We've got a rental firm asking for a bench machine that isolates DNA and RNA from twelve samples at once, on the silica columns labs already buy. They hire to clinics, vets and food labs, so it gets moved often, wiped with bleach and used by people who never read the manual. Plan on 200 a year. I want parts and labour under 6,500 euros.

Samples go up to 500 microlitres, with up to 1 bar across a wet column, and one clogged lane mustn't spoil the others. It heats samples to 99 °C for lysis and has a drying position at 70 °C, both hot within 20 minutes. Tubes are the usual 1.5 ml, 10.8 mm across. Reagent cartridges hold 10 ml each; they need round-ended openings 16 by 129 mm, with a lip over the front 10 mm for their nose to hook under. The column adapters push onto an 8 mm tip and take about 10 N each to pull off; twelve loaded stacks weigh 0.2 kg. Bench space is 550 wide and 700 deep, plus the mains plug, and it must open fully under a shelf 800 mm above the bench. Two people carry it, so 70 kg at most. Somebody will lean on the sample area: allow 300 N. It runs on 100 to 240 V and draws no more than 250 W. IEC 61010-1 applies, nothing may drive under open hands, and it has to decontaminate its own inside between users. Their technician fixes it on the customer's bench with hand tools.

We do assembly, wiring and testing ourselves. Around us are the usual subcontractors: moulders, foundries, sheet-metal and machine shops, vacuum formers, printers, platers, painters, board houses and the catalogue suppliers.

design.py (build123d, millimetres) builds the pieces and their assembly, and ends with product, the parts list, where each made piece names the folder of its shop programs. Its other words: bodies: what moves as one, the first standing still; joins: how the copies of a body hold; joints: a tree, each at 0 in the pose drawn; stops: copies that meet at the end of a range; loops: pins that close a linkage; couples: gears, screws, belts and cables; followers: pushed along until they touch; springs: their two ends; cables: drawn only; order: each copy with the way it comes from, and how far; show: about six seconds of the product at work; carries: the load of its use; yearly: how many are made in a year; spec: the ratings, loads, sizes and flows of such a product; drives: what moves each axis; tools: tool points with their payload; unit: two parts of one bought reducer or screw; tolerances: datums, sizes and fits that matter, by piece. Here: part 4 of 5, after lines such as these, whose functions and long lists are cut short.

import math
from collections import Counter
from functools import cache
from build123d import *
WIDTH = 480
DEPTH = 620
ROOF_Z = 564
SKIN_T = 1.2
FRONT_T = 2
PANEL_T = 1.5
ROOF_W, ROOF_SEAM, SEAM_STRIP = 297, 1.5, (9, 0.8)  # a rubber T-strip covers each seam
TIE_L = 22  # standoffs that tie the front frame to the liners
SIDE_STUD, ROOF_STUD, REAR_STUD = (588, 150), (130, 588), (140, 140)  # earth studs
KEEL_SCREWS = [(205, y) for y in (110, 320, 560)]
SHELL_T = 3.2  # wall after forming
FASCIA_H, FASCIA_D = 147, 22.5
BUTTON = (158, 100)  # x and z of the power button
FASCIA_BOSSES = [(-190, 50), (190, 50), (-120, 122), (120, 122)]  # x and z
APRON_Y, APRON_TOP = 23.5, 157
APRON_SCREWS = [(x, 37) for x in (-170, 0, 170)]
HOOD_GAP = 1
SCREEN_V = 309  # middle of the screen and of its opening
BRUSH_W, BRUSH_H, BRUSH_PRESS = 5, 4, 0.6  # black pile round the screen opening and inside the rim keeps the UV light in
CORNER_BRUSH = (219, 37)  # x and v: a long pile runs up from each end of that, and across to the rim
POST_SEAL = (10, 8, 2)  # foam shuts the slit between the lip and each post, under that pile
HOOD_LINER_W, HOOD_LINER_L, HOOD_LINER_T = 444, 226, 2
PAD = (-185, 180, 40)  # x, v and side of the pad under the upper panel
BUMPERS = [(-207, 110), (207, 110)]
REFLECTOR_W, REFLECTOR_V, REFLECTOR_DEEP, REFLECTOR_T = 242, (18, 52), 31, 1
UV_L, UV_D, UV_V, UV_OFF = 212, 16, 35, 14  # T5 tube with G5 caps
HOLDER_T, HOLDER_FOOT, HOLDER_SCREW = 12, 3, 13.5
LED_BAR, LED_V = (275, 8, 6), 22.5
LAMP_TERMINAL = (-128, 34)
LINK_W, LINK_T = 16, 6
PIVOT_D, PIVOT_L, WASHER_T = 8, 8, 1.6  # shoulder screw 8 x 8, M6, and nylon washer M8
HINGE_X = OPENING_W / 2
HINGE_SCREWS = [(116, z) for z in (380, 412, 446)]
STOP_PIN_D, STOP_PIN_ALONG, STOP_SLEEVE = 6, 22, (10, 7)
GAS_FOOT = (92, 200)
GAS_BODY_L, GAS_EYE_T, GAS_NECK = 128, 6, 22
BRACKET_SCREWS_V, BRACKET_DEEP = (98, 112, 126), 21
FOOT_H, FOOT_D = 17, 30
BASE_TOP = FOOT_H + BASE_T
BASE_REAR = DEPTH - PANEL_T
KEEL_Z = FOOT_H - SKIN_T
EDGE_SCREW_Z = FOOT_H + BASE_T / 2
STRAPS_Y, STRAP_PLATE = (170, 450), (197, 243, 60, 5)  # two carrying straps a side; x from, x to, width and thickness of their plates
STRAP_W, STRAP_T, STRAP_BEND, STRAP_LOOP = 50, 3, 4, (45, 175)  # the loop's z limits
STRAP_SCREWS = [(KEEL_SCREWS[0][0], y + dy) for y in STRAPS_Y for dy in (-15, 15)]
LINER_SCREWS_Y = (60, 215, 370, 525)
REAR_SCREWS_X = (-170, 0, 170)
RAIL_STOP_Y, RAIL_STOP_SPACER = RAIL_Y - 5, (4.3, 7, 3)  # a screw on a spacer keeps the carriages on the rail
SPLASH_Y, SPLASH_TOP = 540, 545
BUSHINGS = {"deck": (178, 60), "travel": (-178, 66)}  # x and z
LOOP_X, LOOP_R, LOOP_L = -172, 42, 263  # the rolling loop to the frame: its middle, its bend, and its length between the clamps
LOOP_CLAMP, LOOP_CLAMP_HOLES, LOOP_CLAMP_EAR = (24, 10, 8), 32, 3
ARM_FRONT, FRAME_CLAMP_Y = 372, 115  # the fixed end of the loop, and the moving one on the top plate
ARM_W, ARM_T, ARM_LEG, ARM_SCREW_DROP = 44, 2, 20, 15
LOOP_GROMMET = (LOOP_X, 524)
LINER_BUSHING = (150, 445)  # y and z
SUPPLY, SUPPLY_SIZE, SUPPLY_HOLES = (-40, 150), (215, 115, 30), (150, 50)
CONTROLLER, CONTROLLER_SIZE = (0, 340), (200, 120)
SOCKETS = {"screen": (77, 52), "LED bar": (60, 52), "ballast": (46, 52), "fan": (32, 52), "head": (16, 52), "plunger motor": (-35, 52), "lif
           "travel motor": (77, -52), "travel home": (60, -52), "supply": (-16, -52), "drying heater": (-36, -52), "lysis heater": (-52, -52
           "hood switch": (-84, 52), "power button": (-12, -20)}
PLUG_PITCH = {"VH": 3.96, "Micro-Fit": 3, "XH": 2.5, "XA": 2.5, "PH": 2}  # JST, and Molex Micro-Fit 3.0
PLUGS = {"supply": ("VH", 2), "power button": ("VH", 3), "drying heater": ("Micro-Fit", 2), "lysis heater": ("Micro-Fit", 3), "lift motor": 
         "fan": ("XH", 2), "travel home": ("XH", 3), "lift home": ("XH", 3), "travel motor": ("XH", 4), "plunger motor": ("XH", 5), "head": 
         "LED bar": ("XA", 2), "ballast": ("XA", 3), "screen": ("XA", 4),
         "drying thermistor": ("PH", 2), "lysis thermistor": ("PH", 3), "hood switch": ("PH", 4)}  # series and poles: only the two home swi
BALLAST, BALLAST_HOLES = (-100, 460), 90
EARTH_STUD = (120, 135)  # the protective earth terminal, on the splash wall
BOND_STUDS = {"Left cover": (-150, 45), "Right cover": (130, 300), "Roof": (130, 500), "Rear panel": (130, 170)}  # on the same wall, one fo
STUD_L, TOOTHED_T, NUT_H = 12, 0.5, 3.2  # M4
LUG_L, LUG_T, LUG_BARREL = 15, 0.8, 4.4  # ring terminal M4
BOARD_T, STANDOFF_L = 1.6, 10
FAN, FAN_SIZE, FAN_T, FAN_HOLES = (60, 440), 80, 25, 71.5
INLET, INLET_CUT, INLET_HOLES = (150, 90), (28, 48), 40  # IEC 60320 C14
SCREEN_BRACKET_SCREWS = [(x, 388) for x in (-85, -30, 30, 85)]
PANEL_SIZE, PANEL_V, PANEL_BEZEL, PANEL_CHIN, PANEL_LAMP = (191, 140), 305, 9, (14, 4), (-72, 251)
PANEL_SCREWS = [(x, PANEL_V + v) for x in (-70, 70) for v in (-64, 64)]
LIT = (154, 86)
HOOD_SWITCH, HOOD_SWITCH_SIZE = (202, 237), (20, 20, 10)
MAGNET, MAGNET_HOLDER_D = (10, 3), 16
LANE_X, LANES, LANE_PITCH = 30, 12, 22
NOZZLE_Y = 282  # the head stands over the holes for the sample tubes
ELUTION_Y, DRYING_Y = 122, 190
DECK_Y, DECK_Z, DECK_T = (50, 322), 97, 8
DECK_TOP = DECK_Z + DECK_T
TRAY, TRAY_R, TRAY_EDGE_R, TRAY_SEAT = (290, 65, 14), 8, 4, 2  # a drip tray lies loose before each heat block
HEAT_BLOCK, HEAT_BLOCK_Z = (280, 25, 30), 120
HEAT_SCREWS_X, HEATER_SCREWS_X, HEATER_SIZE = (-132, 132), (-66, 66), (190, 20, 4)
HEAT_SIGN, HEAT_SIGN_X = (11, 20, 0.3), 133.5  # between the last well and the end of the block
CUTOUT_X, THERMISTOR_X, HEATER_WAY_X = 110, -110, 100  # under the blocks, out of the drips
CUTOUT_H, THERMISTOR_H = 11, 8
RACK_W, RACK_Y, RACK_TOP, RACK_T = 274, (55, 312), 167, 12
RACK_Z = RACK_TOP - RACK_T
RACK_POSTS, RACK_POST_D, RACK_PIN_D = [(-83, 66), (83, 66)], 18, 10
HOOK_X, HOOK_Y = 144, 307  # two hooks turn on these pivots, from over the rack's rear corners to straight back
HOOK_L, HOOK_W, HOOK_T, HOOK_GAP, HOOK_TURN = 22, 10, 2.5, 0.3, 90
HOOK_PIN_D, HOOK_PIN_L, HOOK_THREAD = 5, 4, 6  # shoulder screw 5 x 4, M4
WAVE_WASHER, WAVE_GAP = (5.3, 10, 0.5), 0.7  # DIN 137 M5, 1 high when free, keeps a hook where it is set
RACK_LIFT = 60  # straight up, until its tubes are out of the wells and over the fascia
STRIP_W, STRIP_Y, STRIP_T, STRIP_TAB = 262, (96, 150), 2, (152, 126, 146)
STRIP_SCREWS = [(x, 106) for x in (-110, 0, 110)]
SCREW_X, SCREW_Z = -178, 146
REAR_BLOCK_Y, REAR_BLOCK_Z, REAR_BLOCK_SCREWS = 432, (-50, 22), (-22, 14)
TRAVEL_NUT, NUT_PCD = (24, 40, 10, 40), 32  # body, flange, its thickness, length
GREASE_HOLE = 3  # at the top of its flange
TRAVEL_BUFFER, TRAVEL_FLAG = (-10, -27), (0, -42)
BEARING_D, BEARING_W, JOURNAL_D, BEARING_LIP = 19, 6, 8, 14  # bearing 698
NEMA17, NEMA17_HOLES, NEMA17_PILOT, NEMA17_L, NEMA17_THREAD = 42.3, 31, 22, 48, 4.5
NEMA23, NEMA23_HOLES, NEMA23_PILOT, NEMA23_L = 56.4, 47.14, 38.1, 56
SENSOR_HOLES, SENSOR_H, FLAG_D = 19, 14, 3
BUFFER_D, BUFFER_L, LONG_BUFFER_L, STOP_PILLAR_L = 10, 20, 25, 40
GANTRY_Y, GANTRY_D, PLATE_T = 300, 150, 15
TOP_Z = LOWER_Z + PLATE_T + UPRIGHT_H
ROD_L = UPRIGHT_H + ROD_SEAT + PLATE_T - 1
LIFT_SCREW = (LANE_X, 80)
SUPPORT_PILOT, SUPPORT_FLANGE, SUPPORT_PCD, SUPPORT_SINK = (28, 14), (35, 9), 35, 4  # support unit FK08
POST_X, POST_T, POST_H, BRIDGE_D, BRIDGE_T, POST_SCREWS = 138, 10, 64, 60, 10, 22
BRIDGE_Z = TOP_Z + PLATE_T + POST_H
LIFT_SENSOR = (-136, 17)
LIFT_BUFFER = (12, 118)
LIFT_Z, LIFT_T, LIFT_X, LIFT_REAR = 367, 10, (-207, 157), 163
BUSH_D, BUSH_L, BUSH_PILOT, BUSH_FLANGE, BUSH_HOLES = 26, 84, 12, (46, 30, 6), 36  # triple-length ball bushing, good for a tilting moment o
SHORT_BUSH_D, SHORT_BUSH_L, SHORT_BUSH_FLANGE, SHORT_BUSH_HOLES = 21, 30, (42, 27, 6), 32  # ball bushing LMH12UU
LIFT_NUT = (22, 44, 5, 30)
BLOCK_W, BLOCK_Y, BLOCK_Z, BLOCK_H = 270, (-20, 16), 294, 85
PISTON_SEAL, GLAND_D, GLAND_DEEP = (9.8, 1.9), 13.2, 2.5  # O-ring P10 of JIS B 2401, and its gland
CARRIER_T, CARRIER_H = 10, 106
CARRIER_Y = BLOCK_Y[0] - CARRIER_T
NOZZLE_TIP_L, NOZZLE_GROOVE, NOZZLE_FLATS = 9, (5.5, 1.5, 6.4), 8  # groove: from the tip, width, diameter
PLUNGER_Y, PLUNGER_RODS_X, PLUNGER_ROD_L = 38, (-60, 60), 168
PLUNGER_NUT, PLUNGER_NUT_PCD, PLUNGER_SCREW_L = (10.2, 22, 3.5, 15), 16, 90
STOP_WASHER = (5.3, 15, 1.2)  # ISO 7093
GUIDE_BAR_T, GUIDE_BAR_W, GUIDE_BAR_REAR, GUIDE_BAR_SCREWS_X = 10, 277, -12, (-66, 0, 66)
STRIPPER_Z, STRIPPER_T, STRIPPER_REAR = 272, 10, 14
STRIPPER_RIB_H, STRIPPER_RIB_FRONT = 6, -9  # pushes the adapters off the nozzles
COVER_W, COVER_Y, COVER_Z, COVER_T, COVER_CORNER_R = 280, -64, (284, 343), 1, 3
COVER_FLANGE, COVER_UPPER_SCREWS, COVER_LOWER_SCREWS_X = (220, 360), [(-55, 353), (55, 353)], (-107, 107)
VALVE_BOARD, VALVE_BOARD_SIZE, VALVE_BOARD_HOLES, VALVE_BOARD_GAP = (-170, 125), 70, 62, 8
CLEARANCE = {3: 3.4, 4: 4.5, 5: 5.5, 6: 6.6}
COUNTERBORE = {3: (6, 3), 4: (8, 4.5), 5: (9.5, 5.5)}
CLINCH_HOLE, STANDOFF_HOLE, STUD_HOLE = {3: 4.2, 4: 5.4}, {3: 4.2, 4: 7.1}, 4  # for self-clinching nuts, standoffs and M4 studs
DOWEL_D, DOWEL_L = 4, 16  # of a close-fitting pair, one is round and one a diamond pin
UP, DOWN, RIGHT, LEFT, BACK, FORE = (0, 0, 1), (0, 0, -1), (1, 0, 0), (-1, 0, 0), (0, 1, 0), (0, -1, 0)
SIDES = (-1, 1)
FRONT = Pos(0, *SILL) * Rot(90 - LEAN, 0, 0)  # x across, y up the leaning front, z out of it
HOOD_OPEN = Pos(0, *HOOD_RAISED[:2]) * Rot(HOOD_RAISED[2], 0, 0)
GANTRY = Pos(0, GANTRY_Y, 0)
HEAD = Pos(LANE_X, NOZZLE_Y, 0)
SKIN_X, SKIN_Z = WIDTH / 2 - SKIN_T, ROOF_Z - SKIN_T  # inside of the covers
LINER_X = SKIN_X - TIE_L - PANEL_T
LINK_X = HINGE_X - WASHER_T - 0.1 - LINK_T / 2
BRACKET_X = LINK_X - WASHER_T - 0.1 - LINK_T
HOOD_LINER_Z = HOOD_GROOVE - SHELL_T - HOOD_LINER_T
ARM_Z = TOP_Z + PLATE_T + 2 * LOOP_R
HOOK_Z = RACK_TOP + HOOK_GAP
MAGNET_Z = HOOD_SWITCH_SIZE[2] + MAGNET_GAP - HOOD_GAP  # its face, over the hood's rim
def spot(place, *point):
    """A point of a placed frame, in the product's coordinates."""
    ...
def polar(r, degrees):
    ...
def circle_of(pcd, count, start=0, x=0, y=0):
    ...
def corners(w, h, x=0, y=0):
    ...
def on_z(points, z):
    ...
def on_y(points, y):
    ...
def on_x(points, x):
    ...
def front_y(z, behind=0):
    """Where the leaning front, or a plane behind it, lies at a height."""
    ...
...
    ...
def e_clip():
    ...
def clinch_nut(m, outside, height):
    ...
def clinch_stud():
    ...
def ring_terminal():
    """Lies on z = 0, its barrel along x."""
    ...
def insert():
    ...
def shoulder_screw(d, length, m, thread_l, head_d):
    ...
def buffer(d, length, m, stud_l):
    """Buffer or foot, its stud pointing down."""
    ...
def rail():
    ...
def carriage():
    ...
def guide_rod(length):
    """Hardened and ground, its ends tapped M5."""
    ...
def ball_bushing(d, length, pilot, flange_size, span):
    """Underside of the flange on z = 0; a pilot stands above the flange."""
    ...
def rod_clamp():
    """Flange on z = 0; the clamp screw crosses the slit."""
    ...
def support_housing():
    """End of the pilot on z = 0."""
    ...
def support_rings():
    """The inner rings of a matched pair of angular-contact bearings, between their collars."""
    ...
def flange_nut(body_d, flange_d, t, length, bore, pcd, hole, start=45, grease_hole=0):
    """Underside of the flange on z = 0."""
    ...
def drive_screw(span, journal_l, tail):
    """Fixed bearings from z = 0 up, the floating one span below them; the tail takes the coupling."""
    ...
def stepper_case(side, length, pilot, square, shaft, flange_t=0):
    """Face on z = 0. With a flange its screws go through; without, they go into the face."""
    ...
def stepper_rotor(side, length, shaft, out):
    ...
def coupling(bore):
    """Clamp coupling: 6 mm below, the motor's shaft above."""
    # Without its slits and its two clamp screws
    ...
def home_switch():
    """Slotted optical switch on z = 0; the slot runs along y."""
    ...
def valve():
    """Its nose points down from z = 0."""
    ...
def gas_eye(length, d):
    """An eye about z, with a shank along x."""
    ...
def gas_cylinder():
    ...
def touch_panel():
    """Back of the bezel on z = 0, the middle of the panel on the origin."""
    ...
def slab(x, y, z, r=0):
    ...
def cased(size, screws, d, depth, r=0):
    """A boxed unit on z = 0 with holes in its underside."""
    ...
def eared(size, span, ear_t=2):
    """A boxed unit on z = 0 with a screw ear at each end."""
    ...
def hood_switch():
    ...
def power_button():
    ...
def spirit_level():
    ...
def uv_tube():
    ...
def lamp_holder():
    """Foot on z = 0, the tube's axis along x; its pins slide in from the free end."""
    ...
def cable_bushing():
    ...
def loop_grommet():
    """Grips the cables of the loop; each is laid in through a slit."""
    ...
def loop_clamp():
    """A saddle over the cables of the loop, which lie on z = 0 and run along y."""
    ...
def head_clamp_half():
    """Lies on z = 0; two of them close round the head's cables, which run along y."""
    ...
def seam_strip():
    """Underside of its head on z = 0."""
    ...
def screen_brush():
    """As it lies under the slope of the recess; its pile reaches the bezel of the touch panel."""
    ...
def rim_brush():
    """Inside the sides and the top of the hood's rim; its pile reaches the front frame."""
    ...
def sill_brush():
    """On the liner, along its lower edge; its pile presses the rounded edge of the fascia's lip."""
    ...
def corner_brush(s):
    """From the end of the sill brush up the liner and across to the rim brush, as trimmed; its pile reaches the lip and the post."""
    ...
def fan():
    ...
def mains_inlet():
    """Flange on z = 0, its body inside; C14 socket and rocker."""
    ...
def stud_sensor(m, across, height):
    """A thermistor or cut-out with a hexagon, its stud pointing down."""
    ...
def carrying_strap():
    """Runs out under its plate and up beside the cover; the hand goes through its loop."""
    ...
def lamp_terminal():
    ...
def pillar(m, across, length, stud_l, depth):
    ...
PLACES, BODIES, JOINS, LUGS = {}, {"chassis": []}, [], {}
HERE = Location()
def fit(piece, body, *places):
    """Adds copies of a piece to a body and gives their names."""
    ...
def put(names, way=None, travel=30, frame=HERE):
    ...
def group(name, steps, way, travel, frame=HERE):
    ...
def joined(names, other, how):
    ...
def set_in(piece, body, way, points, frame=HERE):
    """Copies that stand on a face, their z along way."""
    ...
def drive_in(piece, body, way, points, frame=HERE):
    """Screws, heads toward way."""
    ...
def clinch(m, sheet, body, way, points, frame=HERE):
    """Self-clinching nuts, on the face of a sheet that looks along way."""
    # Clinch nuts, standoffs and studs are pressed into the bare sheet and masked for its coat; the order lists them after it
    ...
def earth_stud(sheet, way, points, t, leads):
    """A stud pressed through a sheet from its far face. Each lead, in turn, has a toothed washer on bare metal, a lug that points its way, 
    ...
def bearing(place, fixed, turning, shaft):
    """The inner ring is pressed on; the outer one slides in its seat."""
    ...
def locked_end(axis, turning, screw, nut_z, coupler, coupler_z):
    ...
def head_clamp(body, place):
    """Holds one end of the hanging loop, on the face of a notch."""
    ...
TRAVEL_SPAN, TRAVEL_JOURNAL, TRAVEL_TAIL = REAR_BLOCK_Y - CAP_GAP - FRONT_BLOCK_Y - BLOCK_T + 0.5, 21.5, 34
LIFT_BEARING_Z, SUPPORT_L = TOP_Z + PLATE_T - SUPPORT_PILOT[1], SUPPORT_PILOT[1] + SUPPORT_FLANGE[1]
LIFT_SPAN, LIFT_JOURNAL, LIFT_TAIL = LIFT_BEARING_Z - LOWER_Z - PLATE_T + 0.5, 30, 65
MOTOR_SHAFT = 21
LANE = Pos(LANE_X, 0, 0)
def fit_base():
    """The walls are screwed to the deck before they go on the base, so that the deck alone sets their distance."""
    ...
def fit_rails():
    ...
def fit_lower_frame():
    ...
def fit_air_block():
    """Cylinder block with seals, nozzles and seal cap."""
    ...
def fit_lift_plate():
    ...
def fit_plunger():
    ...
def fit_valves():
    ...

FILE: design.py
def fit_ejector():
    bar_z, stripper_top = BLOCK_Z - GUIDE_BAR_T, STRIPPER_Z + STRIPPER_T
    steps = group("ejector guide", [
        put(fit("Guide bar", "head", HEAD * Pos(0, 0, bar_z))),
        put(joined(set_in("Ejector bush", "head", UP, on_z(EJECTORS, stripper_top), HEAD), "Guide bar-1", "press"), UP, 16),
        put(set_in("Ejector spring", "ejector", UP, on_z(EJECTORS, BLOCK_Z), HEAD), UP, 40),
        put(set_in("Ejector rod", "ejector", UP, on_z(EJECTORS, stripper_top), HEAD), UP, 70)], DOWN, 120)
    return steps + [drive_in("Cap screw M4x16", "head", DOWN, [(x, CARRIER_Y + CARRIER_T / 2, bar_z + COUNTERBORE[4][1]) for x in GUIDE_BAR_SCREWS_X], HEAD),
                    put(fit("Stripper plate", "ejector", HEAD * Pos(0, 0, STRIPPER_Z - STRIPPER_RIB_H)), DOWN, 40),
                    drive_in("Cap screw M4x12", "ejector", DOWN, on_z(EJECTORS, STRIPPER_Z + COUNTERBORE[4][1]), HEAD),
                    put(fit("Head cover", "head", HEAD * Pos(0, 0, COVER_Z[0])), FORE, 50),
                    drive_in("Button screw M3x6", "head", FORE, on_y(COVER_UPPER_SCREWS, CARRIER_Y - COVER_T) + [(x, COVER_Y, bar_z + GUIDE_BAR_T / 2) for x in COVER_LOWER_SCREWS_X], HEAD)]


def fit_lift_drive():
    axis, screw, top = GANTRY * Pos(*LIFT_SCREW, LIFT_BEARING_Z), "Lift screw-1", TOP_Z + PLATE_T
    nut_z, motor = LIFT_Z + LIFT_T, GANTRY * Pos(*LIFT_SCREW, BRIDGE_Z + BRIDGE_T) * Rot(180, 0, 0)
    steps = group("lift screw", [
        put(fit("Lift screw", "lift rotor", axis) + fit("Lift nut", "head", GANTRY * Pos(*LIFT_SCREW, nut_z))),
        put(bearing(axis * Pos(0, 0, -LIFT_SPAN - BEARING_W), "frame", "lift rotor", screw), DOWN, 10)], UP, 260)
    steps += [drive_in("Cap screw M4x12", "head", UP, on_z(circle_of(NUT_PCD, 4, 45, *LIFT_SCREW), nut_z + LIFT_NUT[2]), GANTRY)]
    steps += group("top plate", [
        put(fit("Top plate", "frame", GANTRY * Pos(0, 0, TOP_Z))),
        put(fit("Bridge post", "frame", *[GANTRY * Pos(s * POST_X, LIFT_SCREW[1], top) for s in SIDES]), UP),
        drive_in("Cap screw M4x20", "frame", DOWN, on_z(POST_HOLES, TOP_Z + COUNTERBORE[4][1]), GANTRY),
        put(set_in("Buffer", "frame", DOWN, [(*LIFT_BUFFER, TOP_Z)], GANTRY), DOWN, 12),
        *head_clamp("frame", FIXED_CLAMP),
        put(fit("Loop clamp", "frame", GANTRY * Pos(LOOP_X, FRAME_CLAMP_Y, top)), UP),
        drive_in("Button screw M3x8", "frame", UP, on_z(FRAME_CLAMP_SCREWS, top + LOOP_CLAMP_EAR), GANTRY),
        put(fit("Home switch", "frame", GANTRY * Pos(*LIFT_SENSOR, TOP_Z) * Rot(180, 0, 0)), DOWN),
        drive_in("Button screw M3x8", "frame", DOWN, on_z(circle_of(SENSOR_HOLES, 2, 0, *LIFT_SENSOR), TOP_Z - 3), GANTRY)], UP, 140)
    steps += [drive_in("Cap screw M5x20", "frame", UP, on_z(UPRIGHT_SCREWS, top - COUNTERBORE[5][1]), GANTRY),
              # The bushings are tightened only now that both ends of their rods are held
              drive_in("Cap screw with thread lock M4x16", "head", UP, on_z(LIFT_BUSH_SCREWS, nut_z + BUSH_FLANGE[2]), HEAD),
              drive_in("Cap screw with thread lock M4x12", "head", UP, on_z(SHORT_BUSH_SCREWS, nut_z + SHORT_BUSH_FLANGE[2] - 4.1), HEAD),
              put(fit("Support unit housing", "frame", axis) + joined(fit("Support unit rings", "lift rotor", axis), screw, "press"), UP, 80),
              drive_in("Cap screw M3x10", "frame", UP, on_z(SUPPORT_SCREWS, top + SUPPORT_FLANGE[1] - SUPPORT_SINK), GANTRY)]
    return steps + locked_end(axis, "lift rotor", screw, SUPPORT_L + 1, "Lift coupling", LIFT_TAIL - 12) + [
        put(fit("Bridge", "frame", GANTRY * Pos(0, LIFT_SCREW[1], BRIDGE_Z)), UP),
        drive_in("Cap screw M4x20", "frame", UP, on_z(POST_HOLES, BRIDGE_Z + BRIDGE_T), GANTRY),
        put(fit("Lift motor stator", "frame", motor) + joined(fit("Lift motor rotor", "lift rotor", motor), "Lift coupling-1", "clamp"), UP, 30),
        drive_in("Cap screw M4x12", "frame", UP, on_z(corners(NEMA23_HOLES, NEMA23_HOLES, *LIFT_SCREW), BRIDGE_Z + BRIDGE_T + 5), GANTRY)]


def fit_electrics():
    back, wall = SPLASH_Y + PANEL_T, "Splash wall-1"
    on_back = lambda point: Pos(point[0], back, point[1]) * Rot(-90, 0, 0)
    return group("splash wall", [
        put(fit("Splash wall", "chassis", Pos(0, SPLASH_Y, 0))),
        put(joined(set_in("Standoff", "chassis", BACK, on_y(standoff_places(), SPLASH_Y)), wall, "press"), FORE, 14),
        put(joined(set_in("Cable bushing", "chassis", BACK, on_y(BUSHINGS.values(), back)), wall, "press"), BACK, 10),  # they snap in; drawn without their barbs
        put(joined(fit("Loop grommet", "chassis", on_back(LOOP_GROMMET)), wall, "press"), BACK, 10),  # it snaps in too
        *[clinch(3, wall, "chassis", (-s, 0, 0), on_x(SPLASH_SCREWS, s * (LINER_X - PANEL_T))) for s in SIDES],
        clinch(3, wall, "chassis", FORE, on_y(circle_of(BALLAST_HOLES, 2, 0, *BALLAST) + HATCH_NUTS, SPLASH_Y)),
        put(fit("Hatch cover", "chassis", on_back((SCREW_X, SCREW_Z))), BACK),
        drive_in("Button screw M3x6", "chassis", BACK, on_y(HATCH_NUTS, back + PANEL_T)),
        *group("loop arm", [
            put(fit("Loop arm", "chassis", Pos(LOOP_X, SPLASH_Y, ARM_Z))),
            clinch(3, "Loop arm-1", "chassis", FORE, on_y(ARM_SCREWS, SPLASH_Y - ARM_T)),
            clinch(3, "Loop arm-1", "chassis", DOWN, on_z(ARM_CLAMP_SCREWS, ARM_Z - ARM_T)),
            put(fit("Loop clamp", "chassis", Pos(LOOP_X, ARM_CLAMP_SCREWS[0][1], ARM_Z)), UP),
            drive_in("Button screw M3x8", "chassis", UP, on_z(ARM_CLAMP_SCREWS, ARM_Z + LOOP_CLAMP_EAR))], FORE, 30),
        drive_in("Button screw M3x6", "chassis", BACK, on_y(ARM_SCREWS, back)),
        *earth_stud("Splash wall", BACK, on_y([EARTH_STUD], SPLASH_Y), PANEL_T, {"inlet": DOWN, "supply": LEFT}),
        *[step for cover, place in BOND_STUDS.items() for step in earth_stud("Splash wall", BACK, on_y([place], SPLASH_Y), PANEL_T, {cover: RIGHT})],
        put(fit("Power supply", "chassis", on_back(SUPPLY)), BACK),
        drive_in("Button screw M4x6", "chassis", FORE, on_y(corners(*SUPPLY_HOLES, *SUPPLY), SPLASH_Y)),
        put(fit("Controller board", "chassis", CONTROLLER_AT), BACK),
        drive_in("Button screw M3x6", "chassis", BACK, on_y(standoff_places(), SPLASH_Y + STANDOFF_L + BOARD_T)),
        put(fit("Lamp ballast", "chassis", on_back(BALLAST)), BACK),
        drive_in("Button screw M3x6", "chassis", BACK, on_y(circle_of(BALLAST_HOLES, 2, 0, *BALLAST), back + 2))], BACK, 260)


def on_side(s, x, pivot, degrees=0):
    """A frame in the plane of the links: x along a link, z toward the right."""
    return Plane(origin=(s * x, pivot.Y, pivot.Z), x_dir=(0, *polar(1, degrees)), z_dir=RIGHT).location


def fit_liners():
    steps = []
    for s, side in zip(SIDES, ("left", "right")):
        out, inward, outer = (s, 0, 0), (-s, 0, 0), s * (LINER_X + PANEL_T)
        liner = fit("Liner", "chassis", Pos(min(outer, s * LINER_X), 0, 0))
        hinge = fit("Hinge block", "chassis", on_side(s, (HINGE_X + LINER_X) / 2, LOWER_PIVOT))
        pin_at = [(s * (LINK_X - LINK_T / 2), STOP_PIN.Y, STOP_PIN.Z)]
        pin = joined(set_in("Stop pin", "chassis", out, pin_at), hinge[0], "press")
        steps += group(f"{side} liner", [
            put(liner),
            put(joined(set_in("Cable bushing", "chassis", inward, on_x([LINER_BUSHING], s * LINER_X)), liner[0], "press"), inward, 10),  # it snaps in
            put(hinge, inward),
            drive_in("Button screw M4x8", "chassis", out, on_x(HINGE_SCREWS, outer)),
            put(pin, inward, 16),
            put(joined(set_in("Stop sleeve", "chassis", out, pin_at), pin[0], "press"), inward, 16),  # stretched over the pin
            put(set_in("Gas spring post", "chassis", inward, on_x([GAS_FOOT], s * LINER_X)), inward),
            drive_in("Button screw M6x10", "chassis", out, on_x([GAS_FOOT], outer))], out, 50)
        steps += [drive_in("Button screw M3x8", "chassis", out, on_x([(y, EDGE_SCREW_Z) for y in LINER_SCREWS_Y], outer)),
                  drive_in("Button screw M3x6", "chassis", out, on_x(SPLASH_SCREWS, outer))]
    return steps + [put(joined(fit("Bay seal", "chassis", Pos(0, SPLASH_Y, 0)), "Splash wall-1", "glue"), UP, ROOF_Z)]


def pivot_washer(body, way, seat):
    return put(set_in("Pivot washer", body, way, [seat]), way, 20)


def pivot_screw(body, way, seat, *further):
    return {"put": set_in("Shoulder screw with thread lock", body, way, [Vector(seat) + Vector(way) * PIVOT_L]), "path": [[18 * v for v in way], *further]}


def fit_links():
    """The gas springs hang rod down, so that their oil wets the seal and damps the end of the opening."""
    steps = []
    for s, side in zip(SIDES, ("left", "right")):
        out, inward, lower, gas_slope = (s, 0, 0), (-s, 0, 0), f"{side} lower link", slope(GAS_PIVOT, CRANK)
        seat = lambda x, p: (s * x, p.Y, p.Z)
        fixed = [seat(HINGE_X, LOWER_PIVOT), seat(HINGE_X, UPPER_PIVOT), seat(GAS_POST_X, GAS_PIVOT)]
        crank = seat(LINK_X + LINK_T / 2, CRANK)
        steps += [pivot_washer("chassis", inward, p) for p in fixed]
        steps += group(f"{side} strut", [
            put(fit("Lower link", lower, on_side(s, LINK_X, LOWER_PIVOT, LOWER_SLOPE))),
            pivot_washer(lower, out, crank),
            put(fit("Gas spring cylinder", f"{side} gas cylinder", on_side(s, GAS_X, CRANK, gas_slope + 180)) + fit("Gas spring rod", f"{side} gas rod", on_side(s, GAS_X, GAS_PIVOT, gas_slope)), out),
            pivot_screw(lower, out, crank)], inward, 40)
        steps += [put(fit("Upper link", f"{side} upper link", on_side(s, LINK_X, UPPER_PIVOT, UPPER_SLOPE)), inward)]
        steps += [pivot_screw("chassis", inward, p) for p in fixed]
    return steps


def fit_front():
    plate, shell = -2 * FRONT_T, Pos(0, FASCIA_D, KEEL_Z) * Rot(90, 0, 0)
    button = facing(FORE, (BUTTON[0], 0, BUTTON[1]))
    posts = group("posts and header", [
        put(fit("Front frame", "chassis", FRONT)),
        *[put(joined(set_in("Tie standoff", "chassis", (-s, 0, 0), on_x(TIES, s * SKIN_X)), "Front frame-1", "press"), (s, 0, 0), 26) for s in SIDES],
        clinch(4, "Front frame-1", "chassis", DOWN, [(x, TOP_SCREWS_Y[0], SKIN_Z - FRONT_T) for x in TOP_SCREWS_X])], BACK, 440, FRONT)
    inlays = fit("Touch panel glass", "chassis", FRONT * Pos(0, SCREEN_V, PANEL_BEZEL - FRONT_T - 2)) + fit("Touch panel lamp", "chassis", FRONT * Pos(*PANEL_LAMP, PANEL_BEZEL - FRONT_T))
    frame = group("front frame", [
        put(fit("Screen bracket", "chassis", FRONT * Pos(0, 0, -FRONT_T))),
        clinch(3, "Screen bracket-1", "chassis", DOWN, on_z(SCREEN_BRACKET_SCREWS, plate), FRONT),
        put(fit("Touch panel", "chassis", FRONT * Pos(0, PANEL_V, -FRONT_T)) + joined(inlays, "Touch panel-1", "glue"), UP, 40, FRONT),
        drive_in("Button screw M3x6", "chassis", DOWN, on_z(PANEL_SCREWS, plate), FRONT),
        *posts,
        drive_in("Button screw M3x6", "chassis", UP, on_z(SCREEN_BRACKET_SCREWS, 0), FRONT),
        put(joined(fit("Post seal", "chassis", *[FRONT * Pos(s * (CORNER_BRUSH[0] - BRUSH_W / 2), 1 - POST_SEAL[1] / 2, 0) for s in SIDES]), "Front frame-1", "glue"), UP, 10, FRONT),
        put(fit("Hood switch", "chassis", FRONT * Pos(*HOOD_SWITCH, 0)), UP, 20, FRONT),
        drive_in("Button screw M3x8", "chassis", DOWN, on_z(hood_switch_screws(), -FRONT_T), FRONT)], BACK, 430, FRONT)
    frame += [{"put": set_in("Button screw M4x8", "chassis", (-s, 0, 0), on_x(TIES, s * LINER_X)), "path": [[-50 * s, 0, 0], [0, -150, 0]]} for s in SIDES]
    fascia = fit("Fascia", "chassis", shell)
    bosses = joined(set_in("Fascia boss", "chassis", BACK, on_y(FASCIA_BOSSES, SHELL_T)), fascia[0], "glue")
    inserts = set_in("Boss insert", "chassis", BACK, on_y(FASCIA_BOSSES, APRON_Y))
    JOINS.extend([a, b, "press"] for a, b in zip(inserts, bosses))  # knurled and melted in
    return group("fascia", [
        put(fascia), put(bosses, BACK), put(inserts, BACK, 12),
        put(fit("Power button", "chassis", button) + fit("Power button key", "chassis", button * Pos(0, 0, -3)), FORE, 40),
        put(fit("Power button nut", "chassis", button * Pos(0, 0, -SHELL_T - 4)), BACK, 40),
        put(fit("Apron", "chassis", Pos(0, APRON_Y, BASE_TOP)), BACK),
        drive_in("Button screw M4x8", "chassis", BACK, on_y(FASCIA_BOSSES, APRON_Y + PANEL_T))], FORE, 60) + [
        drive_in("Button screw M4x8", "chassis", UP, on_z(APRON_SCREWS, BASE_TOP + PANEL_T)), *frame]


def fit_covers():
    steps = group("rear panel", [
        put(fit("Rear panel", "chassis", Pos(0, DEPTH, 0))),
        *[clinch(4, "Rear panel-1", "chassis", (-s, 0, 0), on_x(REAR_SIDE_SCREWS, s * (SKIN_X - PANEL_T))) for s in SIDES],
        clinch(4, "Rear panel-1", "chassis", DOWN, [(x, TOP_SCREWS_Y[1], SKIN_Z - PANEL_T) for x in TOP_SCREWS_X]),
        clinch(3, "Rear panel-1", "chassis", FORE, on_y(circle_of(INLET_HOLES, 2, 0, *INLET), BASE_REAR)),
        *earth_stud("Rear panel", FORE, on_y([REAR_STUD], DEPTH), PANEL_T, {"bond": LEFT}),
        put(fit("Fan", "chassis", Pos(FAN[0], BASE_REAR, FAN[1]) * Rot(90, 0, 0)), FORE),
        drive_in("Button screw M4x30", "chassis", BACK, on_y(corners(FAN_HOLES, FAN_HOLES, *FAN), DEPTH)),
        put(set_in("Fan nut", "chassis", FORE, on_y(corners(FAN_HOLES, FAN_HOLES, *FAN), BASE_REAR - FAN_T)), FORE, 8),
        put(fit("Mains inlet", "chassis", Plane(origin=(INLET[0], DEPTH, INLET[1]), x_dir=LEFT, z_dir=BACK).location), BACK, 50),
        drive_in("Button screw M3x8", "chassis", BACK, on_y(circle_of(INLET_HOLES, 2, 0, *INLET), DEPTH + 3))], BACK, 60)
    steps += [drive_in("Button screw M3x8", "chassis", BACK, [(x, DEPTH, EDGE_SCREW_Z) for x in REAR_SCREWS_X])]
    for s, piece in zip(SIDES, ("Left cover", "Right cover")):
        steps += group(piece.lower(), [put(fit(piece, "chassis", HERE)), *earth_stud(piece, (-s, 0, 0), on_x([SIDE_STUD], s * WIDTH / 2), SKIN_T, {"bond": DOWN})], (s, 0, 0), 110)
        steps += [drive_in("Button screw M4x6", "chassis", (s, 0, 0), on_x(SIDE_SCREWS, s * WIDTH / 2)),
                  drive_in("Button screw M4x8", "chassis", DOWN, [(s * x, y, KEEL_Z) for x, y in KEEL_SCREWS])]
    steps += group("roof", [put(fit("Roof", "chassis", Pos(0, 0, ROOF_Z))), *earth_stud("Roof", DOWN, on_z([ROOF_STUD], ROOF_Z), SKIN_T, {"bond": LEFT})], UP, 30)
    strips = joined(fit("Seam strip", "chassis", *[Pos(s * (ROOF_W + ROOF_SEAM) / 2, front_y(ROOF_Z + SEAM_STRIP[1]), ROOF_Z) for s in SIDES]), "Roof-1", "glue")
    JOINS.extend([strip, cover, "glue"] for strip, cover in zip(strips, ("Left cover-1", "Right cover-1")))
    return steps + [drive_in("Button screw M4x6", "chassis", UP, [(x, y, ROOF_Z) for x in TOP_SCREWS_X for y in TOP_SCREWS_Y]), put(strips, UP, 10)]


def fit_straps():
    """Their plates lie under the lower flanges of the side covers, so they come after the covers."""
    low = KEEL_Z - STRAP_PLATE[3] - STRAP_T
    places = [Pos(0, y, 0) * Rot(0, 0, 90 - 90 * s) for s in SIDES for y in STRAPS_Y]
    return [put(fit("Strap plate", "chassis", *places), DOWN), put(fit("Carrying strap", "chassis", *places), DOWN),
            drive_in("Button screw M5x16", "chassis", DOWN, [(s * x, y, low) for s in SIDES for x, y in STRAP_SCREWS])]


def fit_hood():
    at, under, over = HOOD_OPEN, HOOD_LINER_Z, HOOD_LINER_Z + HOOD_LINER_T
    hood, liner, sheet = "Hood-1", "Hood liner-1", under - REFLECTOR_T
    brackets = [at * Plane(origin=(s * BRACKET_X + LINK_T / 2, 0, under), x_dir=BACK, z_dir=LEFT).location for s in SIDES]
    holders = fit("Lamp holder", "hood", *[at * Pos(x, UV_V, sheet) * Rot(0, 180, 0) for x, _ in holder_screws()])
    tube = fit("UV tube", "hood", at * Pos(0, UV_V, sheet - UV_OFF) * Rot(0, 90, 0))
    JOINS.extend([holder, tube[0], "clamp"] for holder in holders)  # by the holders' contact springs
    inner = group("hood liner", [
        put(joined(fit("Hood liner", "hood", at * Pos(0, 0, under)), hood, "glue")),  # with elastic adhesive, drawn without its thickness
        clinch(4, liner, "hood", UP, on_z(BUMPERS, over), at),
        clinch(3, liner, "hood", UP, on_z([LAMP_TERMINAL, *BRACKET_SCREWS, *holder_screws()], over), at),
        put(fit("Hood bracket", "hood", *brackets), DOWN, 30, at),
        drive_in("Cap screw with thread lock M3x25", "hood", DOWN, on_z(BRACKET_SCREWS, under - BRACKET_DEEP), at),
        put(set_in("Hood bumper", "hood", DOWN, on_z(BUMPERS, under), at), DOWN, 10, at),
        put(fit("Reflector", "hood", at * Pos(0, 0, under)), DOWN, 30, at),
        put(holders, BACK, 40, at),
        drive_in("Button screw M3x8", "hood", DOWN, on_z(holder_screws(), sheet - HOLDER_FOOT), at),
        put(tube, DOWN, 40, at),
        put(set_in("Lamp terminal", "hood", DOWN, on_z([LAMP_TERMINAL], under), at), DOWN, 10, at),
        put(joined(fit("LED bar", "hood", at * Pos(0, LED_V, under - REFLECTOR_DEEP - LED_BAR[2])), "Reflector-1", "glue"), DOWN, 20, at)], DOWN, 50, at)
    spacers = [fit("Window", "hood", at * Pos(0, 0, over)), fit("Edge strip", "hood", at * Pos(0, 0, over)), fit("Hood pad", "hood", at * Pos(*PAD[:2], over))]
    for names in spacers:
        joined(joined(names, hood, "glue"), liner, "glue")
    holder = joined(fit("Magnet holder", "hood", at * Pos(*HOOD_SWITCH, MAGNET_Z)), hood, "glue")
    magnet = joined(fit("Hood magnet", "hood", at * Pos(*HOOD_SWITCH, MAGNET_Z)), holder[0], "glue")
    brushes = joined(fit("Screen brush", "hood", at) + fit("Rim brush", "hood", at), hood, "glue")
    sill = [put(joined(fit(piece, "hood", at), liner, "glue"), DOWN, 20, at) for piece in ("Sill brush", "Left corner brush", "Right corner brush")]
    shell = [put(fit("Hood", "hood", at)), put(sum(spacers, holder + brushes), DOWN, 40, at), put(magnet, DOWN, 10, at), *inner, *sill]
    pins = [(f"{side} {which} link", (-s, 0, 0), (s * (LINK_X - LINK_T / 2), end.Y, end.Z)) for s, side in zip(SIDES, ("left", "right")) for which, end in (("lower", LOWER_END), ("upper", UPPER_END))]
    return [pivot_washer(*pin) for pin in pins] + group("hood", shell, UP, 120, at) + [pivot_screw(*pin, [0, 0, -110], [0, -150, 0]) for pin in pins]


def fit_hooks():
    steps, pivots = [], [(s * HOOK_X, HOOK_Y) for s in SIDES]
    for s, side, pivot in zip(SIDES, ("left", "right"), pivots):
        steps += [put(fit("Rack hook", f"{side} hook", LANE * Pos(*pivot, HOOK_Z + HOOK_T / 2) * Rot(0, 90 - 90 * s, 0)), UP, 10)]
    return steps + [put(set_in("Wave washer", "chassis", UP, on_z(pivots, HOOK_Z + HOOK_T), LANE), UP, 10),
                    put(set_in("Hook screw with thread lock", "chassis", UP, on_z(pivots, HOOK_Z + HOOK_T + WAVE_GAP), LANE), UP, 14)]


def fit_rack():
    """The trays lie loose. The rack comes straight down on its pins and rests, its tubes into the wells; two thumb screws hold its front, and the hooks turn in over its rear."""
    trays = joined(fit("Drip tray", "chassis", *[LANE * Pos(0, y, DECK_TOP - TRAY_SEAT + TRAY[2]) * Rot(180, 0, 0) for y in TRAYS_Y]), "Deck-1", "rests")
    return [*[{"put": [tray], "path": [[0, 0, 70], [0, -460, 0]]} for tray in trays],
            {"group": "rack", "steps": [put(fit("Rack", "chassis", LANE * Pos(0, 0, RACK_Z))), put(fit("Rack strip", "chassis", LANE * Pos(0, 0, RACK_TOP)), UP),
                                        drive_in("Button screw M3x8", "chassis", UP, on_z(STRIP_SCREWS, RACK_TOP + STRIP_T), LANE)]},
            {"put": ["@rack"], "path": [[0, 0, RACK_LIFT], [0, -460, 0]]},
            put(set_in("Thumb screw", "chassis", UP, on_z(RACK_POSTS, RACK_TOP), LANE), UP, 14), *fit_hooks()]


CONTROLLER_AT = Plane(origin=(CONTROLLER[0], SPLASH_Y + STANDOFF_L, CONTROLLER[1]), x_dir=LEFT, z_dir=BACK).location
VALVE_BOARD_AT = HEAD * Pos(*VALVE_BOARD, LIFT_Z - VALVE_BOARD_GAP) * Rot(0, 180, 0)

ORDER = [*fit_base(), *fit_rails(), *fit_lower_frame(),
         *group("head", [*fit_air_block(), *fit_lift_plate(), *fit_valves(), *fit_plunger(), *fit_ejector()], UP, 220),
         *fit_lift_drive(), *fit_electrics(), *fit_liners(), *fit_front(), *fit_links(), *fit_covers(), *fit_straps(), *fit_hood(), *fit_rack()]


def copies(piece, shape):
    return [place * shape for place in PLACES[piece]]


if __name__ == "__main__":
    assembly = Compound(children=[
        *copies("Base plate", make_base_plate()),  # Base plate
        *copies("Rail wall", make_rail_wall()),  # Rail wall
        *copies("Foot", buffer(FOOT_D, FOOT_H, 6, 8)),  # Foot
        *copies("Front bearing block", make_front_bearing_block()),  # Front bearing block
        *copies("Buffer", buffer(BUFFER_D, BUFFER_L, 4, 8)),  # Buffer
        *copies("Level shelf", make_level_shelf()),  # Level shelf
        *copies("Spirit level", spirit_level()),  # Spirit level
        *copies("Travel screw", drive_screw(TRAVEL_SPAN, TRAVEL_JOURNAL, TRAVEL_TAIL)),  # Travel screw
        *copies("Travel nut", flange_nut(*TRAVEL_NUT, 12, NUT_PCD, CLEARANCE[4], grease_hole=GREASE_HOLE)),  # Travel nut
        *copies("Nut bracket", make_nut_bracket()),  # Nut bracket
        *copies("Flag pin 3x30", dowel(FLAG_D, 30)),  # Flag pin 3x30
        *copies("Bearing outer ring", bearing_outer()),  # Bearing outer ring
        *copies("Bearing inner ring", ring(JOURNAL_D, 11.5, BEARING_W)),  # Bearing inner ring
        *copies("Rear bearing block", make_rear_bearing_block()),  # Rear bearing block
        *copies("Bearing cap", make_bearing_cap()),  # Bearing cap
        *copies("Long buffer", buffer(BUFFER_D, LONG_BUFFER_L, 4, 8)),  # Long buffer
        *copies("Home switch", home_switch()),  # Home switch
        *copies("Bearing spacer", make_bearing_spacer()),  # Bearing spacer
        *copies("Bearing nut with thread lock", nut(8, 13, 4)),  # Bearing nut with thread lock
        *copies("Travel coupling", coupling(5)),  # Travel coupling
        *copies("Motor plate", make_motor_plate()),  # Motor plate
        *copies("Travel motor stator", stepper_case(NEMA17, NEMA17_L, NEMA17_PILOT, NEMA17_HOLES, 5)),  # Travel motor stator
        *copies("Travel motor rotor", stepper_rotor(NEMA17, NEMA17_L, 5, MOTOR_SHAFT)),  # Travel motor rotor
        *copies("Rail", rail()),  # Rail
        *copies("Carriage", carriage()),  # Carriage
        *copies("Stop spacer", ring(*RAIL_STOP_SPACER)),  # Stop spacer
        *copies("Shoe", make_shoe()),  # Shoe
        *copies("Dowel", dowel(DOWEL_D, DOWEL_L)),  # Dowel
        *copies("Diamond pin", diamond_pin()),  # Diamond pin
        *copies("Deck", make_deck()),  # Deck
        *copies("Drip tray", make_drip_tray()),  # Drip tray
        *copies("Heat spacer", make_heat_spacer()),  # Heat spacer
        *copies("Heat block", make_heat_block()),  # Heat block
        *copies("Hot-surface sign", slab(*HEAT_SIGN, 1)),  # Hot-surface sign
        *copies("Strip heater", cased(HEATER_SIZE, tuple((x, 0) for x in HEATER_SCREWS_X), CLEARANCE[3], HEATER_SIZE[2], 2)),  # Strip heater
        *copies("Thermal cut-out", stud_sensor(4, 16, CUTOUT_H)),  # Thermal cut-out
        *copies("Thermistor", stud_sensor(3, 6, THERMISTOR_H)),  # Thermistor
        *copies("Rack post", make_rack_post()),  # Rack post
        *copies("Rack rest", make_rack_rest()),  # Rack rest
        *copies("Rack hook", make_rack_hook()),  # Rack hook
        *copies("Wave washer", ring(*WAVE_WASHER)),  # Wave washer
        *copies("Hook screw with thread lock", shoulder_screw(HOOK_PIN_D, HOOK_PIN_L, 4, HOOK_THREAD, 9)),  # Hook screw with thread lock
        *copies("Lower plate", make_lower_plate()),  # Lower plate
        *copies("Upright", make_upright()),  # Upright
        *copies("Guide rod", guide_rod(ROD_L)),  # Guide rod
        *copies("Stop pillar", pillar(4, 8, STOP_PILLAR_L, 8, 10)),  # Stop pillar
        *copies("Cylinder block", make_cylinder_block()),  # Cylinder block
        *copies("Nozzle seat seal", o_ring(6, 1)),  # Nozzle seat seal
        *copies("Nozzle", make_nozzle()),  # Nozzle
        *copies("Nozzle tip seal", o_ring(NOZZLE_GROOVE[2], 1)),  # Nozzle tip seal
        *copies("Piston seal", o_ring(*PISTON_SEAL)),  # Piston seal
        *copies("Seal cap", make_seal_cap()),  # Seal cap
        *copies("Lift plate", make_lift_plate()),  # Lift plate
        *copies("Short ball bushing", ball_bushing(SHORT_BUSH_D, SHORT_BUSH_L, 0, SHORT_BUSH_FLANGE, SHORT_BUSH_HOLES)),  # Short ball bushing
        *copies("Ball bushing", ball_bushing(BUSH_D, BUSH_L, BUSH_PILOT, BUSH_FLANGE, BUSH_HOLES)),  # Ball bushing
        *copies("Plunger motor stator", stepper_case(NEMA17, NEMA17_L, NEMA17_PILOT, NEMA17_HOLES, 8)),  # Plunger motor stator
        *copies("Plunger motor rotor", stepper_rotor(NEMA17, NEMA17_L, 8, PLUNGER_SCREW_L)),  # Plunger motor rotor
        *copies("Plunger nut", flange_nut(*PLUNGER_NUT, 8, PLUNGER_NUT_PCD, 3, 0)),  # Plunger nut
        *copies("Flag pin 3x20", dowel(FLAG_D, 20)),  # Flag pin 3x20
        *copies("Board pillar", pillar(3, 5, VALVE_BOARD_GAP, 6, 6)),  # Board pillar
        *copies("Valve board", make_valve_board()),  # Valve board
        *copies("Valve seal", o_ring(5, 1)),  # Valve seal
        *copies("Bleed valve", valve()),  # Bleed valve
        *copies("Carrier", make_carrier()),  # Carrier
        *copies("Piston", make_piston()),  # Piston
        *copies("Piston plate", make_piston_plate()),  # Piston plate
        *copies("Plunger rod", guide_rod(PLUNGER_ROD_L)),  # Plunger rod
        *copies("Rod support", rod_clamp()),  # Rod support
        *copies("Flag pin 3x60", dowel(FLAG_D, 60)),  # Flag pin 3x60
        *copies("Drop block", make_drop_block()),  # Drop block
        *copies("Ear", make_ear()),  # Ear
        *copies("Piston clip", e_clip()),  # Piston clip
        *copies("Stop washer", ring(*STOP_WASHER)),  # Stop washer
        *copies("Guide bar", make_guide_bar()),  # Guide bar
        *copies("Ejector bush", make_ejector_bush()),  # Ejector bush
        *copies("Ejector spring", make_ejector_spring()),  # Ejector spring
        *copies("Ejector rod", make_ejector_rod()),  # Ejector rod
        *copies("Stripper plate", make_stripper()),  # Stripper plate
        *copies("Head cover", make_head_cover()),  # Head cover
        *copies("Lift screw", drive_screw(LIFT_SPAN, LIFT_JOURNAL, LIFT_TAIL)),  # Lift screw
        *copies("Lift nut", flange_nut(*LIFT_NUT, 12, NUT_PCD, CLEARANCE[4])),  # Lift nut
        *copies("Top plate", make_top_plate()),  # Top plate
        *copies("Bridge post", make_bridge_post()),  # Bridge post
        *copies("Head clamp half", head_clamp_half()),  # Head clamp half
        *copies("Loop clamp", loop_clamp()),  # Loop clamp
        *copies("Support unit housing", support_housing()),  # Support unit housing
        *copies("Support unit rings", support_rings()),  # Support unit rings
        *copies("Lift coupling", coupling(6.35)),  # Lift coupling
        *copies("Bridge", make_bridge()),  # Bridge
        *copies("Lift motor stator", stepper_case(NEMA23, NEMA23_L, NEMA23_PILOT, NEMA23_HOLES, 6.35, 5)),  # Lift motor stator
        *copies("Lift motor rotor", stepper_rotor(NEMA23, NEMA23_L, 6.35, MOTOR_SHAFT)),  # Lift motor rotor
        *copies("Splash wall", make_splash_wall()),  # Splash wall
        *copies("Standoff", ring(3, STANDOFF_HOLE[3], STANDOFF_L)),  # Standoff
        *copies("Cable bushing", cable_bushing()),  # Cable bushing
        *copies("Loop grommet", loop_grommet()),  # Loop grommet
        *copies("Loop arm", make_loop_arm()),  # Loop arm
        *copies("Hatch cover", make_hatch_cover()),  # Hatch cover
        *copies("Bay seal", make_bay_seal()),  # Bay seal
        *copies("Clinch nut M3", clinch_nut(3, 6.3, 1.5)),  # Clinch nut M3
        *copies("Earth stud", clinch_stud()),  # Earth stud
        *copies("Toothed washer", ring(4.3, 8, TOOTHED_T)),  # Toothed washer
        *copies("Earth lug", ring_terminal()),  # Earth lug
        *copies("Earth nut", nut(4, 7, NUT_H)),  # Earth nut
        *copies("Power supply", cased(SUPPLY_SIZE, tuple(corners(*SUPPLY_HOLES)), 4, 6)),  # Power supply
        *copies("Controller board", make_controller_board()),  # Controller board
        *copies("Lamp ballast", eared((76, 30, 22), BALLAST_HOLES)),  # Lamp ballast
        *copies("Liner", make_liner()),  # Liner
        *copies("Hinge block", make_hinge_block()),  # Hinge block
        *copies("Stop pin", dowel(STOP_PIN_D, 20)),  # Stop pin
        *copies("Stop sleeve", ring(STOP_PIN_D, *STOP_SLEEVE)),  # Stop sleeve
        *copies("Gas spring post", make_gas_spring_post()),  # Gas spring post
        *copies("Front frame", make_front_frame()),  # Front frame
        *copies("Tie standoff", ring(4, STANDOFF_HOLE[4], TIE_L)),  # Tie standoff
        *copies("Clinch nut M4", clinch_nut(4, 7.9, 2)),  # Clinch nut M4
        *copies("Screen bracket", make_screen_bracket()),  # Screen bracket
        *copies("Touch panel", touch_panel()),  # Touch panel
        *copies("Touch panel glass", slab(*LIT, 1.5)),  # Touch panel glass
        *copies("Touch panel lamp", dowel(2.5, 0.6, 0.25)),  # Touch panel lamp
        *copies("Hood switch", hood_switch()),  # Hood switch
        *copies("Fascia", make_fascia()),  # Fascia
        *copies("Fascia boss", make_fascia_boss()),  # Fascia boss
        *copies("Boss insert", insert()),  # Boss insert
        *copies("Power button", power_button()),  # Power button
        *copies("Power button key", slab(22.8, 22.8, 5, 11.3)),  # Power button key
        *copies("Power button nut", nut(30, 34, 4)),  # Power button nut
        *copies("Apron", make_apron()),  # Apron
        *copies("Pivot washer", ring(8.4, 16, WASHER_T)),  # Pivot washer
        *copies("Lower link", make_lower_link()),  # Lower link
        *copies("Gas spring cylinder", gas_cylinder()),  # Gas spring cylinder
        *copies("Gas spring rod", gas_eye(GAS_L - GAS_BODY_L + 25, 6)),  # Gas spring rod
        *copies("Shoulder screw with thread lock", shoulder_screw(PIVOT_D, PIVOT_L, 6, LINK_T, 13)),  # Shoulder screw with thread lock
        *copies("Upper link", make_upper_link()),  # Upper link
        *copies("Rear panel", make_rear_panel()),  # Rear panel
        *copies("Fan", fan()),  # Fan
        *copies("Fan nut", nut(4, 7, NUT_H)),  # Fan nut
        *copies("Mains inlet", mains_inlet()),  # Mains inlet
        *copies("Left cover", make_left_cover()),  # Left cover
        *copies("Right cover", make_right_cover()),  # Right cover
        *copies("Roof", make_roof()),  # Roof
        *copies("Strap plate", make_strap_plate()),  # Strap plate
        *copies("Carrying strap", carrying_strap()),  # Carrying strap
        *copies("Seam strip", seam_strip()),  # Seam strip
        *copies("Lamp holder", lamp_holder()),  # Lamp holder
        *copies("UV tube", uv_tube()),  # UV tube
        *copies("Hood liner", make_hood_liner()),  # Hood liner
        *copies("Hood bracket", make_hood_bracket()),  # Hood bracket
        *copies("Hood bumper", buffer(BUFFER_D, HOOD_LINER_Z + HOOD_GAP, 4, 4)),  # Hood bumper
        *copies("Reflector", make_reflector()),  # Reflector
        *copies("Lamp terminal", lamp_terminal()),  # Lamp terminal
        *copies("LED bar", slab(*LED_BAR, 1)),  # LED bar
        *copies("Window", make_window()),  # Window
        *copies("Edge strip", make_edge_strip()),  # Edge strip
        *copies("Hood pad", make_hood_pad()),  # Hood pad
        *copies("Magnet holder", make_magnet_holder()),  # Magnet holder
        *copies("Hood magnet", dowel(*MAGNET, 0.2)),  # Hood magnet
        *copies("Screen brush", screen_brush()),  # Screen brush
        *copies("Rim brush", rim_brush()),  # Rim brush
        *copies("Post seal", slab(*POST_SEAL, 1)),  # Post seal
        *copies("Sill brush", sill_brush()),  # Sill brush
        *copies("Left corner brush", corner_brush(-1)),  # Left corner brush
        *copies("Right corner brush", corner_brush(1)),  # Right corner brush
        *copies("Hood", make_hood()),  # Hood
        *copies("Rack", make_rack()),  # Rack
        *copies("Rack strip", make_rack_strip()),  # Rack strip
        *copies("Thumb screw", thumb_screw()),  # Thumb screw
        *copies("Button screw M3x12", button_screw(3, 12)),  # Button screw M3x12
        *copies("Button screw M3x6", button_screw(3, 6)),  # Button screw M3x6
        *copies("Button screw M3x8", button_screw(3, 8)),  # Button screw M3x8
        *copies("Button screw M4x30", button_screw(4, 30)),  # Button screw M4x30
        *copies("Button screw M4x6", button_screw(4, 6)),  # Button screw M4x6
        *copies("Button screw M4x8", button_screw(4, 8)),  # Button screw M4x8
        *copies("Button screw M5x10", button_screw(5, 10)),  # Button screw M5x10
        *copies("Button screw M5x16", button_screw(5, 16)),  # Button screw M5x16
        *copies("Button screw M6x10", button_screw(6, 10)),  # Button screw M6x10
        *copies("Cap screw M3x10", cap_screw(3, 10)),  # Cap screw M3x10
        *copies("Cap screw M4x12", cap_screw(4, 12)),  # Cap screw M4x12
        *copies("Cap screw M4x16", cap_screw(4, 16)),  # Cap screw M4x16
        *copies("Cap screw M4x20", cap_screw(4, 20)),  # Cap screw M4x20
        *copies("Cap screw M4x25", cap_screw(4, 25)),  # Cap screw M4x25
        *copies("Cap screw M4x30", cap_screw(4, 30)),  # Cap screw M4x30
        *copies("Cap screw M4x50", cap_screw(4, 50)),  # Cap screw M4x50
        *copies("Cap screw M5x16", cap_screw(5, 16)),  # Cap screw M5x16
        *copies("Cap screw M5x20", cap_screw(5, 20)),  # Cap screw M5x20
        *copies("Cap screw M5x40", cap_screw(5, 40)),  # Cap screw M5x40
        *copies("Cap screw with thread lock M3x25", cap_screw(3, 25)),  # Cap screw with thread lock M3x25
        *copies("Cap screw with thread lock M4x12", cap_screw(4, 12)),  # Cap screw with thread lock M4x12
        *copies("Cap screw with thread lock M4x16", cap_screw(4, 16)),  # Cap screw with thread lock M4x16
        *copies("Countersunk screw M3x12", flat_screw(3, 12)),  # Countersunk screw M3x12
        *copies("Countersunk screw M5x16", flat_screw(5, 16)),  # Countersunk screw M5x16
    ])


# ================================================================ cables
BEND = 4  # a cable's bends, in diameters
MAINS_D = 2.6  # 1.5 mm2
BLACK, GREY, RED, BROWN, BLUE, EARTH, WHITE = (f"{colour} rubber" for colour in ("black", "grey", "red", "brown", "blue", "green", "white"))


def run(d, body, *points):
    """Stations along straight runs with round corners."""
    points = [Vector(p) for p in points]
    ways = [(b - a).normalized() for a, b in zip(points, points[1:])]
    stations = [(points[0], ways[0])]
    for corner, before, after in zip(points[1:-1], ways, ways[1:]):
        back = BEND * d * math.tan(math.radians(before.get_angle(after) / 2))
        stations += [(corner - before * back, before), (corner + after * back, after)]
    return [station(body, *s) for s in (*stations, (points[-1], ways[-1]))]


def station(body, point, way):
    return [body, [round(v, 2) for v in point], [round(v, 3) for v in Vector(way).normalized()]]


def lead(d, finish, *legs):
    """Each leg moves with one body; between two legs the cable hangs free."""
    # Plugs and the ties along a leg are not drawn
    return {"d": d, "finish": finish, "through": [s for leg in legs for s in run(d, *leg)]}


def plug(name, level, end=0):
    """The last two corners of a lead that comes down on a socket of the controller: on its middle, its first pole (-1) or its last (1)."""
    series, poles = PLUGS[name]
    x, y, z = spot(CONTROLLER_AT, SOCKETS[name][0] + end * PLUG_PITCH[series] * (poles - 1) / 2, SOCKETS[name][1], BOARD_T + 1)
    return (x, level, z), (x, y, z)


def head_plug(place, level):
    x, y, z = spot(VALVE_BOARD_AT, *place, BOARD_T + 1)
    return (x, y, level), (x, y, z)


def deck_way(slot, level):
    """Through the deck's bushing, in one of nine places, and up behind the splash wall."""
    x, z = BUSHINGS["deck"][0] + 3.8 * (slot % 3 - 1), BUSHINGS["deck"][1] + 3.8 * (slot // 3 - 1)
    return (x, 470, z), (x, level, z), (x, level, 215 + 4 * slot)


def lug(sheet, name, out=0):
    """The mouth of an earth lug, or a place on its lead."""
    return spot(LUGS[sheet, name], LUG_L + out, 0, LUG_BARREL / 2)


def supply_leads():
    """The inlet's leads hang in service loops: the rear panel comes 210 away before live or neutral is taut."""
    d, end, back, (ix, iz), (bx, bz) = MAINS_D, SUPPLY[0] + SUPPLY_SIZE[0] / 2, DEPTH - 45, INLET, BUTTON
    to_button = lambda side: [(bx + 5 * side, 34, bz), (bx + 5 * side, 45, bz), (bx + 5 * side, 45, 56), (bx + 5 * side, 420, 56)]
    service_loop = lambda x, z, level, left: [(x, back, z), (x, level, z), (x, level, 40), (left, level, 40), (left, level, 70)]
    onward = lug("Splash wall", "supply").Y
    return [lead(d, BROWN, ("chassis", *service_loop(ix - 7, iz - 8, 563, 60), (95, 563, 70), (95, 563, 104), (end, 563, 104))),
            lead(d, BLUE, ("chassis", *service_loop(ix + 7, iz - 8, 557, 60), (95, 557, 70), (95, 557, 114), (end, 557, 114))),
            lead(d, EARTH, ("chassis", *service_loop(ix, iz + 12, 551, -10), lug("Splash wall", "inlet", 50), lug("Splash wall", "inlet"))),
            lead(d, EARTH, ("chassis", lug("Splash wall", "supply"), lug("Splash wall", "supply", 10), (80, onward, 124), (end, onward, 124))),
            lead(d, RED, ("chassis", *to_button(-1), *deck_way(0, 581), *plug("power button", 581, -1))),
            lead(2, BLACK, ("chassis", *to_button(0), *deck_way(1, 578), *plug("power button", 578))),
            lead(d, RED, ("chassis", *to_button(1), *deck_way(2, 575), *plug("power button", 575, 1))),
            lead(d, RED, ("chassis", (end, 560, 180), (105, 560, 180), (105, 578, 222), *plug("supply", 578, 1))),
            lead(d, BLACK, ("chassis", (end, 560, 190), (95, 560, 190), (95, 578, 222), *plug("supply", 578, -1)))]


def bonding_leads():
    """Each cover has an earth lead from a stud of its own on the splash wall, long enough to set the cover aside."""
    level, ways = SIDE_STUD[0], {}
    # For each: how far it runs straight from the wall's lug and from the cover's, and its corners between
    ways["Left cover"] = 65, 90, lambda a, b: [(a.X, level, a.Z)]
    ways["Right cover"] = 50, 75, lambda a, b: [(a.X, level, a.Z), (a.X, level, b.Z)]
    ways["Roof"] = 45, 30, lambda a, b: [(a.X, level, a.Z), (b.X, level, a.Z)]
    ways["Rear panel"] = 15, 135, lambda a, b: [(a.X, 600, a.Z), (b.X, 600, a.Z)]
    leads = []
    for cover, (first, last, between) in ways.items():
        a, b = lug("Splash wall", cover, first), lug(cover, "bond", last)
        leads.append(lead(MAINS_D, EARTH, ("chassis", lug("Splash wall", cover), a, *between(a, b), b, lug(cover, "bond"))))
    return leads


def heater_leads():
    """Each heater is fed through its cut-out; all leads go straight down from under the blocks, and run below the deck."""
    leads, d, (heater, cutout) = [], 1.6, [(LANE_X + HEATER_WAY_X + 6.5 * s, z) for s, z in zip(SIDES, (HEAT_BLOCK_Z - HEATER_SIZE[2], HEAT_BLOCK_Z - CUTOUT_H))]

    def down(x, z, y, slot, level):
        way = deck_way(slot, level)
        return (x, y, z), (x, y, way[0][2]), *way

    for k, (name, y) in enumerate((("drying", DRYING_Y), ("lysis", NOZZLE_Y))):
        leads += [lead(d, RED, ("chassis", *down(*cutout, y - 3, 6 + k, 566 + 4 * k), *plug(f"{name} heater", 574, 1))),
                  lead(d, RED, ("chassis", *[(x, y + 3, z) for x, z in (cutout, (cutout[0], DECK_Z), (heater[0], DECK_Z), heater)])),
                  lead(d, BLACK, ("chassis", *down(*heater, y - 3, 3 + k, 558 + 4 * k), *plug(f"{name} heater", 574, -1))),
                  lead(3, WHITE, ("chassis", *down(LANE_X + THERMISTOR_X, HEAT_BLOCK_Z - THERMISTOR_H, y, 8 - 3 * k, 562 + 8 * k), *plug(f"{name} thermistor", 570)))]
    return leads


def travel_leads():
    x, z = BUSHINGS["travel"]
    return [lead(4, BLACK, ("chassis", (x, 510, SCREW_Z - NEMA17 / 2), (x, 510, z + 3), (x, 578, z + 3), (x, 578, 240), *plug("travel motor", 578))),
            lead(3, GREY, ("chassis", (x, REAR_BLOCK_Y - 3, SCREW_Z + TRAVEL_FLAG[1] - 3.5), (x, REAR_BLOCK_Y - 3, z - 4), (x, 584, z - 4), (x, 584, 230), *plug("travel home", 584)))]
